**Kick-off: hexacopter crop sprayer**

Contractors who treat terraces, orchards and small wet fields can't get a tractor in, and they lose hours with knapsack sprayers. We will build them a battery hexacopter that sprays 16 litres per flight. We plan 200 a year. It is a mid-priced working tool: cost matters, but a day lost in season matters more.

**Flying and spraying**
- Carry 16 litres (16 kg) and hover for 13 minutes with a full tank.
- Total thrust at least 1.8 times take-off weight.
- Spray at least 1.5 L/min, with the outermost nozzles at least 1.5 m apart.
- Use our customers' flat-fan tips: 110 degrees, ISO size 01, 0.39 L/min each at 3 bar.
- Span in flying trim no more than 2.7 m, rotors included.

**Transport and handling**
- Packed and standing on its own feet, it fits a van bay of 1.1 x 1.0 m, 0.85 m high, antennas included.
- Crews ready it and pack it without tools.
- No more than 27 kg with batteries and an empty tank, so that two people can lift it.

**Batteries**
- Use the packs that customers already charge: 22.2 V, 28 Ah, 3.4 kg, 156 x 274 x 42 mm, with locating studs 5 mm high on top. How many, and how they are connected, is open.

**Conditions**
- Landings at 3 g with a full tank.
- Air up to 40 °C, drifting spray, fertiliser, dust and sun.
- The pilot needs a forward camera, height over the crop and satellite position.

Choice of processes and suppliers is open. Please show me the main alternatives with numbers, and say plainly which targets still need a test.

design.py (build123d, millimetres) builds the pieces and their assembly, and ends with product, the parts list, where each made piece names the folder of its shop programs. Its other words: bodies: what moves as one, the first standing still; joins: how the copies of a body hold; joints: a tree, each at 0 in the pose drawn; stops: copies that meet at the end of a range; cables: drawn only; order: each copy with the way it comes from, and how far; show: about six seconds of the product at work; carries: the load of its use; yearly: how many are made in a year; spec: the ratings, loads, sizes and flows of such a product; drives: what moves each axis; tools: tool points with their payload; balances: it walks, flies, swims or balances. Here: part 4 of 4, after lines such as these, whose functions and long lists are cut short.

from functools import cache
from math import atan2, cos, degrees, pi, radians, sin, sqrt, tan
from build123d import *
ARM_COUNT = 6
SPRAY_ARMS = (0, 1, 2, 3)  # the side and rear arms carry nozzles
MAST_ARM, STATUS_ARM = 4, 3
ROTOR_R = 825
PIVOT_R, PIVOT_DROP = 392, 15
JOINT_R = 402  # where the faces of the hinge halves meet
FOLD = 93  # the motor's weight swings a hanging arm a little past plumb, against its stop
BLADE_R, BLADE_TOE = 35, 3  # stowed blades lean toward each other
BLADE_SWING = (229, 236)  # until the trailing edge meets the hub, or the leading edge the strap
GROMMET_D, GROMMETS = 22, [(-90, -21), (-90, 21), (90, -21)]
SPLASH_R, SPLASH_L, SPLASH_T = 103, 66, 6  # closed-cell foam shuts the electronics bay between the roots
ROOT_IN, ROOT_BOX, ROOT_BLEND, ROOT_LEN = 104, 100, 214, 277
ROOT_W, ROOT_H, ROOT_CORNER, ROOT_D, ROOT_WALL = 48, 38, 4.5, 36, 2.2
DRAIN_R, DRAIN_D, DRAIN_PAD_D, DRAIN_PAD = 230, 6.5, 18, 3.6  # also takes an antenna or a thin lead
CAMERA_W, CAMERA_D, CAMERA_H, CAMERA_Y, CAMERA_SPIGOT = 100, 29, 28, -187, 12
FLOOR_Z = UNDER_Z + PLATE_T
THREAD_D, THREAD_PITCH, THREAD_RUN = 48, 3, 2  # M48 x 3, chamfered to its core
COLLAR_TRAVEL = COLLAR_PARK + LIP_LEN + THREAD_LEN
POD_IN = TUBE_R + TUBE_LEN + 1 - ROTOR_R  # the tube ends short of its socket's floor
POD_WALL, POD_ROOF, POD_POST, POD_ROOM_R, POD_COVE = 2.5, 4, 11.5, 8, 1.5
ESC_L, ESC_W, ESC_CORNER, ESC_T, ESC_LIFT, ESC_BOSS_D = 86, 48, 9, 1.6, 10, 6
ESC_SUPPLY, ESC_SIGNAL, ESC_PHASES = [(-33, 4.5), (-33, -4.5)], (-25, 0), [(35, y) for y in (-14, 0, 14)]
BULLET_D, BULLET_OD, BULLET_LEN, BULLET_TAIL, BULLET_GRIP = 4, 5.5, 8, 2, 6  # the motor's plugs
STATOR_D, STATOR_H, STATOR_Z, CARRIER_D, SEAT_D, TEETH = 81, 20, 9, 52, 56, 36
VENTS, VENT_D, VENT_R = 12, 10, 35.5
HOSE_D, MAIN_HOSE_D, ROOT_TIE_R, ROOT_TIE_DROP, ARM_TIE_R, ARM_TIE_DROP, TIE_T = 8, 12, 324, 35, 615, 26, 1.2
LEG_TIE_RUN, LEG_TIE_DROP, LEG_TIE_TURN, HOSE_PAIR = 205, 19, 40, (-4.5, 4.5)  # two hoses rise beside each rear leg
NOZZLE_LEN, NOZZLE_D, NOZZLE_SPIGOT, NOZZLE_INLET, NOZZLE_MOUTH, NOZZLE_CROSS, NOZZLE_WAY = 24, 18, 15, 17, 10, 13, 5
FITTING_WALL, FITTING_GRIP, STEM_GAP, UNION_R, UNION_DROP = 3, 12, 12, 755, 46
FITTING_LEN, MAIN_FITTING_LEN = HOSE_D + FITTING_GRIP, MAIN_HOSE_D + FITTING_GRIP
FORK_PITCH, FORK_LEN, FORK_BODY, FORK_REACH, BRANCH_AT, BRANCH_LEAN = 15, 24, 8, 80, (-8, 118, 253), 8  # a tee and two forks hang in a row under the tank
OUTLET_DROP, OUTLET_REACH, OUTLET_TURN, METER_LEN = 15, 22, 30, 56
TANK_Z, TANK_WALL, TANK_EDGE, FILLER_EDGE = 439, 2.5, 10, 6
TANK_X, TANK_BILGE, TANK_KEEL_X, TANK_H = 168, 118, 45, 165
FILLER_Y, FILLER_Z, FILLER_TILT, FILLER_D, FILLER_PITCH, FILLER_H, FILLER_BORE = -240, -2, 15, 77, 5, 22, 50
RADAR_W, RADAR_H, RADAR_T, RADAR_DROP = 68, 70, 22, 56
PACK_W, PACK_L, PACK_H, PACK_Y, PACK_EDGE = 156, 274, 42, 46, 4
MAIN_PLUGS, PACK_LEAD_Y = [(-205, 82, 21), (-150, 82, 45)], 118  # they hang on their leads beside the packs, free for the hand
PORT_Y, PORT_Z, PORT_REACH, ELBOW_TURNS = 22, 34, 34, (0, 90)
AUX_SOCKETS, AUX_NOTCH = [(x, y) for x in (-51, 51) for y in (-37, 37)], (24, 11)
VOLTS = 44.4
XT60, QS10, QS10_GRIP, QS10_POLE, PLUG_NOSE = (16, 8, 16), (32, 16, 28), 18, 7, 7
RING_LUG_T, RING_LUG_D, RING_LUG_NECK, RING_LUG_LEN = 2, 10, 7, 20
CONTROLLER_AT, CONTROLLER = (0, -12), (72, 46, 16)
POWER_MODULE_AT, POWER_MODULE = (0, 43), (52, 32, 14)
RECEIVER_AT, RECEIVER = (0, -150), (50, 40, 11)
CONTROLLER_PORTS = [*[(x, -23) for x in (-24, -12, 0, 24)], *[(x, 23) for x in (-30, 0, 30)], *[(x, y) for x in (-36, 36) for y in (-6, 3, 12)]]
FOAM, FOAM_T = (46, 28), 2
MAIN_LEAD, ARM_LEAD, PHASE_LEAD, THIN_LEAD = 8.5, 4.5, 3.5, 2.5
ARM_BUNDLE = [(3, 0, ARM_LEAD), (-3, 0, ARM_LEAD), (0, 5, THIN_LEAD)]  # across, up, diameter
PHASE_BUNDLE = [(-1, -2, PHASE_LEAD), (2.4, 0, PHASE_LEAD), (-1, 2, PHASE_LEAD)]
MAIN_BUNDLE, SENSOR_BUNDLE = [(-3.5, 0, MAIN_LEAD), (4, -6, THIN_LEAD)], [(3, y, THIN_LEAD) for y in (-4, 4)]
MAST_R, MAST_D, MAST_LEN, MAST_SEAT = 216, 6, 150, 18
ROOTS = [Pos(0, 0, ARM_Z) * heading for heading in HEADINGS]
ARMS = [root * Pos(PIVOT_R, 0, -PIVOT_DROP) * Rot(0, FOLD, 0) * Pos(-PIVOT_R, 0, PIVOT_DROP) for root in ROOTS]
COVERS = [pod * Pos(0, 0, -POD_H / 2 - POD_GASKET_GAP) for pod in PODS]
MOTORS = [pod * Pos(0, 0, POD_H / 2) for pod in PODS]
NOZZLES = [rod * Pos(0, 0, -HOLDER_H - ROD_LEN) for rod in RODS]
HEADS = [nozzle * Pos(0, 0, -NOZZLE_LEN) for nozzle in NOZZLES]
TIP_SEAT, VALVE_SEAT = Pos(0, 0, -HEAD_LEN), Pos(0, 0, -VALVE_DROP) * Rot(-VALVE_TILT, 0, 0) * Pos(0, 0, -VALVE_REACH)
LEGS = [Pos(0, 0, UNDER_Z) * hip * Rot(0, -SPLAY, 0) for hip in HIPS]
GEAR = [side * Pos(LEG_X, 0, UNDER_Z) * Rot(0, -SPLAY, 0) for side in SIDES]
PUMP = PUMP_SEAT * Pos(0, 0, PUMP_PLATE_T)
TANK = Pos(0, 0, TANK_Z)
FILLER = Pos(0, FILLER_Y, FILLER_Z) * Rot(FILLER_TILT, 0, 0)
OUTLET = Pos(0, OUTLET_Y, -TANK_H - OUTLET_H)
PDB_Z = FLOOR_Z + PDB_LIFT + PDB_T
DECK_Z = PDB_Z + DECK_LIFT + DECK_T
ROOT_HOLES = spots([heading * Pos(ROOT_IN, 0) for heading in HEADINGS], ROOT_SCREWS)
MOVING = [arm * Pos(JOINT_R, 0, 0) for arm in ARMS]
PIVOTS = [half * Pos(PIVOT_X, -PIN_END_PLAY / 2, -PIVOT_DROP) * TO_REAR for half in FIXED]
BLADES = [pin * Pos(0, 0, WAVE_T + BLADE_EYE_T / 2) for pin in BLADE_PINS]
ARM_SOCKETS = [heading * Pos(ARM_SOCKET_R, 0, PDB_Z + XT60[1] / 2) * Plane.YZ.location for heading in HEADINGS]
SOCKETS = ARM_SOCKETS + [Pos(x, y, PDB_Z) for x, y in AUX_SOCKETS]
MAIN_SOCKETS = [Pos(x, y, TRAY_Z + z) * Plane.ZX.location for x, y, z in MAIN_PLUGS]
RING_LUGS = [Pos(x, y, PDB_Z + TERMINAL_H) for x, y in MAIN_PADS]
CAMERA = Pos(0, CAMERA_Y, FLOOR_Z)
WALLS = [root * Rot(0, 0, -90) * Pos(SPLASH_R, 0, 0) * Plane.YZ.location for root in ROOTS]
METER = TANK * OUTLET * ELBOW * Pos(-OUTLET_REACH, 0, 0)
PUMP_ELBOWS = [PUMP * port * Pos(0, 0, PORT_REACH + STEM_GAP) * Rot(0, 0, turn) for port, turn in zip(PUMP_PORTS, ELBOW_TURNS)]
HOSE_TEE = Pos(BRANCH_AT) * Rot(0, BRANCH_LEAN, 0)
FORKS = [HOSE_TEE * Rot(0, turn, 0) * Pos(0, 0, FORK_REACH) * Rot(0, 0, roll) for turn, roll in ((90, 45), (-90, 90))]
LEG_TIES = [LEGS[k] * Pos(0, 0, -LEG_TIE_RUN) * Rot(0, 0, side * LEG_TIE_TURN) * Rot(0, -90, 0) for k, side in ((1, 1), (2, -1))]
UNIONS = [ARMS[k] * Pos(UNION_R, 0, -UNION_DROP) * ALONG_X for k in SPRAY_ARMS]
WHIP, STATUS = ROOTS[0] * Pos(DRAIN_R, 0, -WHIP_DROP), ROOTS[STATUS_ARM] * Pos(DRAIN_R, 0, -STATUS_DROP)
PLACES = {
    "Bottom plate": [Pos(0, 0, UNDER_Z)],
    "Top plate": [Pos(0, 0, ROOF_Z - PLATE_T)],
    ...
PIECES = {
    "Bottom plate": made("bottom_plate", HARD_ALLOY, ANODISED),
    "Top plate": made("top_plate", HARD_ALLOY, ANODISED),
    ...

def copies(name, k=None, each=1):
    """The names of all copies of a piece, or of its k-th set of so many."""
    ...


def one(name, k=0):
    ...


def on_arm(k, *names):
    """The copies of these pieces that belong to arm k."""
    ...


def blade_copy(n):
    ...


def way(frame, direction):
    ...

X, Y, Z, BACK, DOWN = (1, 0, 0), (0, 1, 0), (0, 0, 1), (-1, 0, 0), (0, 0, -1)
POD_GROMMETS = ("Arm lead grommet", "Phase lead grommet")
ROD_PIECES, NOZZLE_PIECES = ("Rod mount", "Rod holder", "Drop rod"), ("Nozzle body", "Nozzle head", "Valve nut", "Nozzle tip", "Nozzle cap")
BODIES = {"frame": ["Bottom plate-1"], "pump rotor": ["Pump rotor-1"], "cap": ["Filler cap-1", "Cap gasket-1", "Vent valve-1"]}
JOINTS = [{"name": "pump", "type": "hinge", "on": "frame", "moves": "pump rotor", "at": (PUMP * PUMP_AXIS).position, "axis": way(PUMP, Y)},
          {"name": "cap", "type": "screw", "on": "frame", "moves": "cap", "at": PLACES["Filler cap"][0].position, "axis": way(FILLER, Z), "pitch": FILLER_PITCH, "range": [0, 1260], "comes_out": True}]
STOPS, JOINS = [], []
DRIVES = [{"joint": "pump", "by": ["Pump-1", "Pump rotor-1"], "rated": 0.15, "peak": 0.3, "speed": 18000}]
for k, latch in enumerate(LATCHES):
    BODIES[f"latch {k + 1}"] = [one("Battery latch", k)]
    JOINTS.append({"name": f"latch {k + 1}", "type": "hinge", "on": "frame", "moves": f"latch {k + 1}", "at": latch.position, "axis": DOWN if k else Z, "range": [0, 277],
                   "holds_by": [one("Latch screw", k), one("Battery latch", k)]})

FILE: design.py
for k in range(ARM_COUNT):
    n, raised = k + 1, {f"fold {k + 1}": FOLD}
    BODIES[f"arm {n}"] = on_arm(k, "Arm hinge", "Arm tube", "Tube screw", "Motor pod", "Pinch screw", "Pod cover", "Cover screw", "Thermal pad", "Vent membrane", "Speed controller",
                                "Pod gasket", "Phase socket", "Phase plug", "Controller screw", "Motor base", "Motor screw", "Stator", "Bearing outer ring", *POD_GROMMETS)
    BODIES[f"arm {n}"] += [one(name, k) for name in (*ROD_PIECES, *NOZZLE_PIECES, "Arm hose tie", "Hose union")] if k in SPRAY_ARMS else []
    BODIES[f"collar {n}"] = on_arm(k, "Lock collar", "Collar ring")
    BODIES[f"rotor {n}"] = on_arm(k, "Motor bell", "Magnet ring", "Motor shaft", "Bearing inner ring", "Shaft shim", "Shaft clip", "Prop hub", "Hub screw", "Pivot bush", "Wave washer",
                                  "Blade washer", "Prop strap", "Blade bolt")
    # The collar holds the raised arm; between its parking thread and the locking one it slides 4 mm free
    JOINTS += [{"name": f"fold {n}", "type": "hinge", "on": "frame", "moves": f"arm {n}", "at": PIVOTS[k].position, "axis": -way(ROOTS[k], Y), "range": [0, FOLD]},
               {"name": f"lock {n}", "type": "screw", "on": f"arm {n}", "moves": f"collar {n}", "at": MOVING[k].position, "axis": way(ARMS[k], BACK), "pitch": THREAD_PITCH,
                "range": [0, 360 * COLLAR_TRAVEL / THREAD_PITCH], "after": raised, "holds_by": on_arm(k, "Collar ring", "Arm tube")},
               {"name": f"rotor {n}", "type": "hinge", "on": f"arm {n}", "moves": f"rotor {n}", "at": MOTORS[k].position, "axis": way(MOTORS[k], DOWN if k % 2 else Z), "after": raised}]
    STOPS += [{"joint": f"fold {n}", "at": at, "between": [one("Arm hinge", k), one("Root hinge", k)]} for at in (0, FOLD)]
    DRIVES.append({"joint": f"rotor {n}", "by": [one("Stator", k), one("Magnet ring", k)], "rated": 3.8, "peak": 5.7, "speed": 24600})  # 6.5 kgf at 2850 rpm, 13.5 kgf at 4100
    for b, side in ((2 * k, 1), (2 * k + 1, -1)):
        BODIES[f"blade {b + 1}"] = [blade_copy(b)]
        JOINTS.append({"name": f"blade {b + 1}", "type": "hinge", "on": f"rotor {n}", "moves": f"blade {b + 1}", "at": BLADES[b].position, "axis": way(MOTORS[k], (0, 0, -side)),
                       "range": [0, BLADE_SWING[(b + k) % 2]], "after": raised, "holds_by": [one("Wave washer", b), blade_copy(b)]})
        JOINS += [[one("Bearing outer ring", b), one("Motor base", k), "press"]]
    # Epoxy bonds roots and tubes; stator and magnet ring sit in a retaining compound that bears 180 C.
    JOINS += [[one(a, k), one(b, k), how] for a, b, how in (("Root hinge", "Root", "glue"), ("Arm hinge", "Arm tube", "glue"),
                                                            ("Motor pod", "Arm tube", "clamp"), ("Thermal pad", "Pod cover", "glue"), ("Vent membrane", "Pod cover", "glue"),
                                                            ("Stator", "Motor base", "glue"), ("Magnet ring", "Motor bell", "glue"), ("Motor shaft", "Motor bell", "press"))]
    JOINS += [[grip, one("Motor pod", k), "press"] for grip in on_arm(k, *POD_GROMMETS)]
    for plug, socket in zip(on_arm(k, "Phase plug"), on_arm(k, "Phase socket")):
        JOINS += [[socket, one("Speed controller", k), "solder"], [plug, socket, "press"]]
for k in SPRAY_ARMS:
    JOINS += [[one(a, k), one(b, k), how] for a, b, how in (("Drop rod", "Rod holder", "glue"), ("Nozzle body", "Drop rod", "glue"), ("Root hose tie", "Root", "tie"), ("Arm hose tie", "Arm tube", "tie"))]
for k in range(len(LEGS)):
    JOINS += [[one("Leg socket", k), one("Leg", k), "clamp"], [one("Leg clamp", k), one("Leg", k), "clamp"], [one("Skid sleeve", k), one("Skid", k // 2), "press"], [one("Skid plug", k), one("Skid", k // 2), "press"]]
    JOINS += [[half, one("Leg", k), "clamp"] for half in copies("Tee half", k, 2)]
JOINS += [[socket, "Distribution board-1", "solder"] for socket in copies("Power socket") + copies("Main terminal")]
JOINS += [["Flow meter-1", "Tank outlet-1", "press"], *[[elbow, "Pump-1", "press"] for elbow in copies("Pump elbow")]]
JOINS += [[plug, socket, "press"] for kind in ("Power", "Main") for plug, socket in zip(copies(f"{kind} plug"), copies(f"{kind} socket"))]
JOINS += [[plug, "Tank-1", "weld"] for plug in copies("Insert plug") + copies("Anchor plug")]  # spin welded
JOINS += [[wall, "Bottom plate-1", "glue"] for wall in copies("Nose wall") + copies("Splash wall")]
JOINS += [[grip, one("Root", k), "press"] for grip, k in zip(copies("Root lead grommet"), (STATUS_ARM, MAST_ARM))]
JOINS += [[one("Foam tape", k), one(name), "glue"] for k, pair in enumerate((("Flight controller", "Deck"), ("Power module", "Deck"), ("Receiver", "Top plate"))) for name in pair]
JOINS += [["Leg clamp-5", "Leg-3", "clamp"], ["Leg clamp-6", "Leg-4", "clamp"], ["Leg hose tie-1", "Leg-2", "tie"], ["Leg hose tie-2", "Leg-3", "tie"],
          ["Mast foot-1", one("Root", MAST_ARM), "clamp"], ["Mast clamp-1", one("Root", MAST_ARM), "clamp"],
          ["Mast-1", "Mast foot-1", "glue"], ["Satellite antenna-1", "Mast-1", "glue"], ["Whip antenna-1", "Root-1", "snap"]]


# ================================================================ order of assembly
def put(names, direction=Z, travel=40):
    """A step for each copy, which comes in along this direction of its own."""
    frame = lambda copy: PLACES[copy.rpartition("-")[0]][int(copy.rpartition("-")[2]) - 1]
    return [{"put": [copy], "from": way(frame(copy), direction), "travel": travel} for copy in ([names] if isinstance(names, str) else names)]


def together(names, direction=Z, travel=30):
    return [{**put(names[0], direction, travel)[0], "put": names}]


def group(name, first, steps, direction, travel, **more):
    return [{"group": name, "steps": [{"put": [first]}, *steps]}, {"put": ["@" + name], "from": direction, "travel": travel, **more}]


def root_steps(k):
    return group(f"root {k + 1}", one("Root", k), [*put(on_arm(k, "Root hinge"), X), *put(on_arm(k, "Sleeve screw", "Lug screw"))], Z, 60)


def arm_steps(k):
    n, up, out = k + 1, way(ARMS[k], Z), way(ARMS[k], X)
    lower, upper = [[one("Bearing outer ring", b), one("Bearing inner ring", b)] for b in (2 * k, 2 * k + 1)]
    bell = group(f"bell {n}", one("Motor bell", k), [*put(on_arm(k, "Motor shaft"), Z, 60), *put(on_arm(k, "Magnet ring"), DOWN, 60)], up, 60)
    motor = group(f"motor {n}", one("Motor base", k), [*together(lower, DOWN), *together(upper), *put(on_arm(k, "Stator")), *bell,
                                                       *put(on_arm(k, "Shaft shim"), DOWN), *put(on_arm(k, "Shaft clip"), BACK, 60)], up, 30)
    controller = group(f"controller {n}", one("Speed controller", k), together(on_arm(k, "Phase socket")), up, 40)
    cover = group(f"cover {n}", one("Pod cover", k), [*put(on_arm(k, "Pod gasket", "Thermal pad", "Vent membrane")), *controller, *together(on_arm(k, "Controller screw")),
                                                      *together(on_arm(k, "Phase plug"))], -up, 50)
    pod = group(f"pod {n}", one("Motor pod", k), [*motor, *together(on_arm(k, "Motor screw"), Z, 60), *put(on_arm(k, *POD_GROMMETS), DOWN, 60),
                                                   *cover, *together(on_arm(k, "Cover screw"))], out, 50)
    collar = group(f"collar {n}", one("Lock collar", k), put(on_arm(k, "Collar ring")), out, 380)
    arm = [*put(on_arm(k, "Arm tube"), X, 60), *collar, *pod, *put(on_arm(k, "Tube screw")), *together(on_arm(k, "Pinch screw"))]
    if k in SPRAY_ARMS:
        arm += put([one(name, k) for name in ROD_PIECES], DOWN) + together([one(name, k) for name in NOZZLE_PIECES], DOWN)
    return [*group(f"arm {n}", one("Arm hinge", k), arm, up, 300), *put(on_arm(k, "Hinge pin")), *put(on_arm(k, "Pin clip"), BACK, 6)]


def propeller_steps(k):
    return [*put(on_arm(k, "Prop hub")), *[step for name in ("Hub screw", "Pivot bush", "Wave washer") for step in together(on_arm(k, name))],
            *put([blade_copy(2 * k + 1 - k % 2), blade_copy(2 * k + k % 2)]), *[step for name in ("Blade washer", "Prop strap", "Blade bolt") for step in together(on_arm(k, name))]]


def insert_steps(plug, insert):
    return [step for unit in zip(copies(plug), copies(insert)) for step in together(list(unit))]


def hose_steps(k):
    return [*[{"put": [one(name, k)], "in_place": "tied"} for name in ("Root hose tie", "Arm hose tie")], *put(one("Hose union", k), Y)]


ORDER = [
    {"put": ["Bottom plate-1"]}, *together(copies("Board standoff")), *together(copies("Standoff screw", 0, 4)),
    *[step for k in range(ARM_COUNT) for step in root_steps(k)], *together(copies("Root screw", 0, len(ROOT_HOLES)), Z, 15),
    {"put": copies("Canopy block") + copies("Leg pillar"), "from": Z, "travel": 50}, *together(copies("Block screw")),
    {"put": copies("Nose wall") + copies("Splash wall"), "from": Z, "travel": 50},
    *together(["Camera-1", *copies("Camera lamp")]), *together(copies("Camera screw")),
    *put(["Canopy post-1", "Post screw-1", "Top plate-1", "Post screw-2"]), *together(copies("Root screw", 1, len(ROOT_HOLES))),
    *[{"put": [socket], "from": DOWN, "travel": 30} for socket in copies("Leg socket")], *together(copies("Socket screw"), Z, 60),
    *put(copies("Leg")), *put(copies("Leg key screw") + copies("Leg screw"), Z, 20),
    *[{"put": [clamp], "from": way(leg, DOWN), "travel": 380} for clamp, leg in zip(copies("Leg clamp"), LEGS + LEGS[2:])],
    *[{"put": [skid], "from": way(gear, DOWN), "travel": 30} for skid, gear in zip(copies("Skid"), GEAR)],
    *put(copies("Tee half") + copies("Tee bolt") + copies("Skid bolt") + copies("Tee nut")), *put(copies("Skid sleeve"), Z, 160), *put(copies("Skid plug")),
    *group("tank", "Tank-1", [*insert_steps("Insert plug", "Tank insert"), *insert_steps("Anchor plug", "Tank anchor"), *put("Outlet gasket-1", DOWN),
                              {**put("Tank outlet-1", DOWN)[0], "lead": FILLER_PITCH, "at": (TANK * OUTLET).position}, *put("Flow meter-1", BACK),
                              *put(["Battery tray-1", *copies("Tray screw")]),
                              *put("Radar bracket-1", DOWN), *put(copies("Bracket screw")), *put("Radar-1", DOWN, 80), *together(copies("Radar screw"))], (0, -1, 0), 520),
    *put(copies("Tank screw")),
    {"group": "pump", "steps": [{"put": ["Pump plate-1"]}, *together(["Pump-1", "Pump rotor-1", *copies("Pump screw")]), *together(copies("Pump bolt"), Z, 60), *together(copies("Pump nut"))]},
    {"put": ["@pump"], "path": [way(PUMP, Z) * 8, [0, 260, 0]]},
    *put(copies("Plate bolt") + copies("Plate nut")), *put(copies("Pump elbow"), Z, 15), *put("Status lamp-1", X, 220),
    *[step for k in range(ARM_COUNT) for step in arm_steps(k)], *[step for k in SPRAY_ARMS for step in hose_steps(k)],
    {"put": ["Hose tee-1", *copies("Hose fork")], "from": Y, "travel": 60}, {"put": copies("Leg hose tie"), "in_place": "tied"},
    *put(["Whip antenna-1", *copies("Root lead grommet")], DOWN, 20),
    # The boards go in through the top plate's opening. Each arm's leads are drawn through its root as it is hung, and are plugged in before the deck covers their sockets.
    *group("distribution", "Distribution board-1", [{"put": copies("Power socket") + copies("Main terminal"), "from": Z, "travel": 20}], Z, 60),
    *put(copies("Main socket"), Z, 150), *together(copies("Ring lug"), Z, 60), *together(copies("Terminal screw"), Z, 60),
    *[{"put": [plug], "path": [way(socket, Z) * (PLUG_NOSE + 1), [0, 0, 60]]} for plug, socket in zip(copies("Power plug"), SOCKETS)],
    *together(copies("Main lead grommet") + copies("Sensor lead grommet"), DOWN),
    *together(copies("Deck standoff")), *put("Deck-1"), *together(copies("Standoff screw", 1, 4)), *put([*copies("Foam tape"), "Flight controller-1", "Power module-1", "Receiver-1"]),
    *put("Canopy-1", Z, 90), *put(["Canopy seal-1", "Canopy washer-1", "Canopy screw-1", *copies("Flank seal"), *copies("Flank screw")]),
    *put(["Mast foot-1", "Mast clamp-1", *copies("Mast bolt"), *copies("Mast nut"), "Mast-1", "Satellite antenna-1"]),
    *[step for k in range(ARM_COUNT) for step in propeller_steps(k)],
    *group("cap", "Filler cap-1", put(["Cap gasket-1", "Vent valve-1"], DOWN), way(FILLER, Z), 40, lead=FILLER_PITCH, at=(TANK * FILLER).position),
    {"group": "packs", "steps": [{"put": ["Battery pack-1", "Pack handle-1"]}, *put("Battery pack-2")]}, {"put": ["@packs"], "from": Y, "travel": 320},
    *put(copies("Battery latch") + copies("Latch screw"), Z, 30),
    {"put": copies("Battery strap"), "in_place": "threaded"}, *put(copies("Main plug"), Z, 20),
]


# ================================================================ leads and hoses
RED, DARK, CLEAR_HOSE = "#b3201b rubber", "black rubber", "clear"
BAY, FRONT = Pos(0, 0, FLOOR_Z), (0, -1, 0)
PORT_Z = DECK_Z + FOAM_T + CONTROLLER[2] / 2 - FLOOR_Z
AUX_TOP = PDB_Z + XT60[2] + 9 - FLOOR_Z


def via(frame, *points, body="frame"):
    """Points of a lead's way, in this frame; a point may carry its direction as a fourth item."""
    return [(body, (frame * Pos(*point[:3])).position, way(frame, point[3]) if len(point) > 3 else None) for point in points]


def lead(d, finish, *stretches):
    points = [point for stretch in stretches for point in stretch]
    ahead = lambda k: ((points[k + 1][1] - points[k][1]).normalized() + (points[k][1] - points[k - 1][1]).normalized()).normalized()
    return {"d": d, "finish": finish, "through": [[body, at, direction or ahead(k)] for k, (body, at, direction) in enumerate(points)]}


def port(n):
    """Out of the flight controller's n-th socket."""
    x, y = CONTROLLER_PORTS[n]
    return via(BAY * Pos(*CONTROLLER_AT), (x, y, PORT_Z, (x, 0, 0) if abs(x) == CONTROLLER[0] / 2 else (0, y, 0)))


def receiver_port(x):
    return via(PLACES["Receiver"][0], (x, RECEIVER[1] / 2, RECEIVER[2] / 2, Y))


def along_arm(k, y, z):
    """Through the root, over the open hinge and down the tube into the pod; the braided sleeve that guards the three leads isn't drawn"""
    return [*via(ROOTS[k], *[(r, y, z, X) for r in (ROOT_IN + 10, PIVOT_R - 6)]),
            *via(ARMS[k], *[(r, y, z, X) for r in (JOINT_R, ROTOR_R + POD_IN)], body=f"arm {k + 1}")]


def down_flank(k, hole):
    """From the bay through this hole of the k-th grommet, and down between the legs outside the tank."""
    x, y = GROMMETS[k][0] + hole[0], GROMMETS[k][1] + hole[1]
    side = x / abs(x)
    return [*via(BAY, (x, y, 12, DOWN), (x, y, -20, DOWN)), *via(TANK, (side * 138, y, 12), (side * 176, y, -85))]


def into_pump(y):
    return via(PUMP, (-60, y, 30, X), (-20, y, 33, X))


def riser(k):
    """From a fork under the tank round the bilge, and up beside the rear leg."""
    flank, rear = k // 2, k in (1, 2)
    side, apart = -1 if flank else 1, HOSE_PAIR[rear]
    return [*via(FORKS[flank], ((rear - 0.5) * FORK_PITCH, 0, FORK_LEN, Z)), *via(TANK, (side * 168, 103 + 1.3 * apart, -158 - side * 9)),
            *via(LEG_TIES[flank], (0, side * apart, -LEG_TIE_DROP, X)), *via(TANK, (side * 178, 100 + 2 * apart, 25, Z))]


def through_nose(side):
    return via(WALLS[0], *[(side * THIN_LEAD / 2, (ROOT_H - THIN_LEAD) / 2, z, Z) for z in (0, SPLASH_T)])


CABLES = []
# In each pod the leads lie in a loop, so that the cover comes down with its board and leaves the motor's plugs and screws free.
for k, n in enumerate((12, 6, 4, 8, 0, 3)):
    arm, board_top = f"arm {k + 1}", COVERS[k] * Pos(0, 0, ESC_LIFT + ESC_T)
    for (x, y), (side, up, _), colour in zip(ESC_SUPPLY, ARM_BUNDLE, (RED, DARK)):
        CABLES.append(lead(ARM_LEAD, colour, via(ARM_SOCKETS[k], (side, 0, XT60[2] + 9, Z)), along_arm(k, side, up),
                           via(board_top, (-16, side, 15, X), (-6, 4 * side, 20, (0, side, 0)), (-16, 7 * side, 25, BACK), (-31, 3 * side, 20), (x, y, 0, DOWN), body=arm)))
    CABLES.append(lead(THIN_LEAD, DARK, port(n), via(ROOTS[k], (72, 0, 12)), along_arm(k, *ARM_BUNDLE[2][:2]),
                       via(board_top, (-4, 0, 21, X), (2, 0, 15, DOWN), (-5, 0, 9, BACK), (-18, 0, 9, BACK), (*ESC_SIGNAL, 0, DOWN), body=arm)))
    for (x, y), (u, v, _) in zip(ESC_PHASES, PHASE_BUNDLE):
        loop = [(25, 1.3 * y, 23, BACK), (8, 0.9 * y, 22, (0, -y, 0)), (24, 0.3 * y, 21, X)] if y else [(28, 0, 20, BACK), (14, 0, 9, BACK), (7, 0, 17, Z), (15, 0, 24, X), (30, 0, 24, X)]
        CABLES.append(lead(PHASE_LEAD, DARK, via(board_top, (x, y, BULLET_LEN + BULLET_GRIP, Z), *loop, body=arm),
                           via(MOTORS[k], *[(VENT_R + u, v, z, Z) for z in (-POD_ROOF, STATOR_Z - 3)], body=arm)))
for k, (socket, colour) in enumerate(zip(MAIN_SOCKETS, (DARK, RED))):
    CABLES += [lead(MAIN_LEAD, core, via(PLACES["Battery pack"][k], (-PACK_W / 2, PACK_LEAD_Y, PACK_H / 2 + pole, BACK)), via(socket, (pole, 0, QS10[2] + QS10_GRIP, DOWN)))
               for pole, core in ((QS10_POLE, RED), (-QS10_POLE, DARK))]
    x, y = GROMMETS[k][0] + MAIN_BUNDLE[0][0], GROMMETS[k][1]
    CABLES.append(lead(MAIN_LEAD, colour, via(socket, *[(QS10_POLE if k else -QS10_POLE, 0, z, DOWN) for z in (0, -32)]), via(BAY, (x - 28, y, -43, X), (x, y, -5, Z)),
                       via(RING_LUGS[k], (-RING_LUG_LEN, 0, RING_LUG_T / 2, X))))
CABLES.append(lead(MAIN_LEAD, DARK, via(MAIN_SOCKETS[0], (QS10_POLE, 0, 0, DOWN), (QS10_POLE + 5, 27, -27, Y)), via(MAIN_SOCKETS[1], (-QS10_POLE, 0, 0, Z))))

CABLES += [
    lead(THIN_LEAD, RED, via(BAY, (*AUX_SOCKETS[1], AUX_TOP, Z), (-42, 37, 45, X)), via(PLACES["Power module"][0], (-POWER_MODULE[0] / 2, -6, 10, X))),
    lead(THIN_LEAD, DARK, port(5), via(PLACES["Power module"][0], (0, -POWER_MODULE[1] / 2, POWER_MODULE[2] / 2, Y))),
    lead(THIN_LEAD, DARK, receiver_port(0), via(BAY, (0, -76, 45), (0, CONTROLLER_AT[1] - CONTROLLER[1] / 2, PORT_Z, Y))),
    lead(THIN_LEAD, DARK, receiver_port(10), via(BAY, (10, -80, 47, Y), (10, -68, 37, DOWN), (4, -85, 30)), through_nose(-1), via(CAMERA, (-2, 8, CAMERA_H / 2, FRONT))),
    lead(THIN_LEAD, RED, via(BAY, (*AUX_SOCKETS[2], AUX_TOP, Z), (43, -47, 47), (33, -62, 36), (12, -88, 31)), through_nose(1), via(CAMERA, (2, 8, CAMERA_H / 2, FRONT))),
    lead(THIN_LEAD, DARK, receiver_port(18), via(BAY, (36, -92, 46), (64, -48, 45), (68, -18, 36)), via(ROOTS[0], (ROOT_IN, -8, 6, X), (DRAIN_R - 25, -8, -3)), via(WHIP, (0, 0, 6, DOWN))),
    lead(THIN_LEAD, DARK, port(7), via(ROOTS[STATUS_ARM], (72, 12, 12), (ROOT_IN, 8, 6, X), (DRAIN_R - 25, 8, -3), (DRAIN_R, 0, -16, DOWN)), via(STATUS, (0, 0, 8, DOWN))),
    lead(THIN_LEAD, DARK, port(1), via(ROOTS[MAST_ARM], (72, 10, 12), (ROOT_IN, 8, 6, X), (DRAIN_R - 25, 8, -3), (DRAIN_R, 0, -16, DOWN), (DRAIN_R, 0, -21, DOWN),
                                       (DRAIN_R, -14, -33, FRONT), (DRAIN_R, -28, -15, Z), (DRAIN_R - 3, -25, 22), (MAST_R + 4, -7, 90)), via(PLACES["Satellite antenna"][0], (6, -10, 0, Z))),
    lead(THIN_LEAD, RED, via(BAY, (*AUX_SOCKETS[0], AUX_TOP, Z), (-58, -31, 47), (-67, -28, 37), (-79, -28, 26)), down_flank(0, MAIN_BUNDLE[1]), into_pump(-48)),
    lead(THIN_LEAD, DARK, port(9), via(BAY, (-72, 12, 31)), down_flank(1, MAIN_BUNDLE[1]), into_pump(-44)),
    lead(THIN_LEAD, DARK, port(10), via(BAY, (76, -24, 30)), down_flank(2, SENSOR_BUNDLE[0]), via(TANK, (155, -85, -140), (60, -160, -205)), via(PLACES["Radar"][0], (14, -RADAR_T / 2, -62), (0, -RADAR_T / 2, -49, Z))),
    lead(THIN_LEAD, DARK, port(11), via(BAY, (76, -14, 30)), down_flank(2, SENSOR_BUNDLE[1]), via(TANK, (158, -12, -135), (100, -5, -168), (20, 0, -178)), via(METER, (-12, 52, 6), (-METER_LEN / 2, 18, 0, FRONT))),
    lead(MAIN_HOSE_D, CLEAR_HOSE, via(METER, (-METER_LEN, 0, 0, BACK)), via(TANK, (-108, -112, -217), (-152, -112, -247), (-184, -66, -267)), via(PUMP_ELBOWS[0], (0, -MAIN_FITTING_LEN, 0, Y))),
    lead(MAIN_HOSE_D, CLEAR_HOSE, via(PUMP_ELBOWS[1], (0, -MAIN_FITTING_LEN, 0, FRONT)), via(HOSE_TEE, (0, -MAIN_FITTING_LEN, 0, Y), (0, -MAIN_HOSE_D, 0, Y))),
    *[lead(MAIN_HOSE_D, CLEAR_HOSE, via(fork, (0, 0, MAIN_HOSE_D - FORK_REACH, Z), (0, 0, FITTING_GRIP - FORK_LEN, Z))) for fork in FORKS]]
for k in SPRAY_ARMS:
    arm, side = f"arm {k + 1}", -1 if k % 2 else 1
    CABLES += [lead(HOSE_D, CLEAR_HOSE, riser(k),
                    via(ROOTS[k], (258, side * 18, -38), (ROOT_TIE_R, 0, -ROOT_TIE_DROP, X), (PIVOT_R - 7, side * 36, -44)),
                    via(ARMS[k], (478, side * 56, 22, X), (552, side * 32, -14), (ARM_TIE_R, 0, -ARM_TIE_DROP, X), (UNION_R - FITTING_LEN, 0, -UNION_DROP, X), body=arm)),
               lead(HOSE_D, CLEAR_HOSE, via(UNIONS[k], (0, 0, FITTING_LEN, Z), body=arm), via(NOZZLES[k], (-NOZZLE_INLET, 0, NOZZLE_MOUTH, DOWN), body=arm))]

EACH = range(1, ARM_COUNT + 1)
product = {
    "name": "Folding hexacopter crop sprayer, 16 litres",
    "yearly": 200,
    "pieces": PIECES,
    "bodies": BODIES,
    "joins": JOINS,
    "joints": JOINTS,
    "stops": STOPS,
    "drives": DRIVES,
    "tools": [{"on": "Tank-1", "at": [0, 0, TANK_Z - TANK_H / 2], "payload_kg": 16}],
    "balances": True,
    # Rails: the two packs, put in series by a link between their sockets, give 44.4 V (52.2 V full), 97 A in hover and 290 A in a burst, through QS10-S plugs, 6 AWG leads and two bolted lugs.
    #   44.4 V behind 80 A fuses, 16 A in hover and 48 A at full thrust: each speed controller, by an XT60 and two 12 AWG leads; it feeds its stator by three plugged leads.
    #     It reads its shunts and a thermistor and holds the motor to 60 A; at 90 A a comparator shuts its bridge.
    #   44.4 V behind 4 A fuses: the pump, which has its own controller, 1.4 A; the power module, 0.8 A; camera and lamps, 0.3 A.
    #   5 V, 3 A and 12 V, 2 A: from the power module to the flight controller, and on to receiver, satellite antenna, radar, flow meter and status lamp.
    # Signals: one lead from the flight controller to each speed controller, to the pump and to each sensor; camera and whip antenna go to the receiver.
    # Each thin lead is one jacket round its supply, return and signal cores, drawn without its small plug
    # There are no brakes, encoders or stop button: the pilot disarms by radio, and the pack plugs isolate.
    "cables": CABLES,
    "order": ORDER,
    "show": [{"move": {f"fold {n}": FOLD for n in EACH}, "seconds": 1.5},
             {"move": {**{f"lock {n}": 360 * COLLAR_TRAVEL / THREAD_PITCH for n in EACH}, **{f"blade {b + 1}": 90 + BLADE_TOE for b in range(len(BLADES))}}, "seconds": 1.5},
             {"move": {**{f"rotor {n}": 1440 for n in EACH}, "pump": 1440}, "seconds": 3.5, "steady": True}],
    "carries": [{"on": ["Tank-1"], "newtons": 157}],
    "spec": {"grams": 22900,
             "volts": VOLTS, "watts": 4300, "run_hours": 0.22,  # hovering with a full tank
             "loads": [{"in": "Tank-1", "bar": 0.02}],  # the cap is vented: only the liquid's own head
             "flows": [{"of": "water", "bar": 0.02, "in": [0, 0, TANK_Z - TANK_H / 2], "out": (METER * Pos(2 - METER_LEN, 0, 0)).position},
                       {"of": "water", "bar": 3.5, "in": (NOZZLES[0] * Pos(-NOZZLE_INLET, 0, 8)).position, "out": (HEADS[0] * TIP_SEAT * Pos(0, 0, -4)).position}]},
}
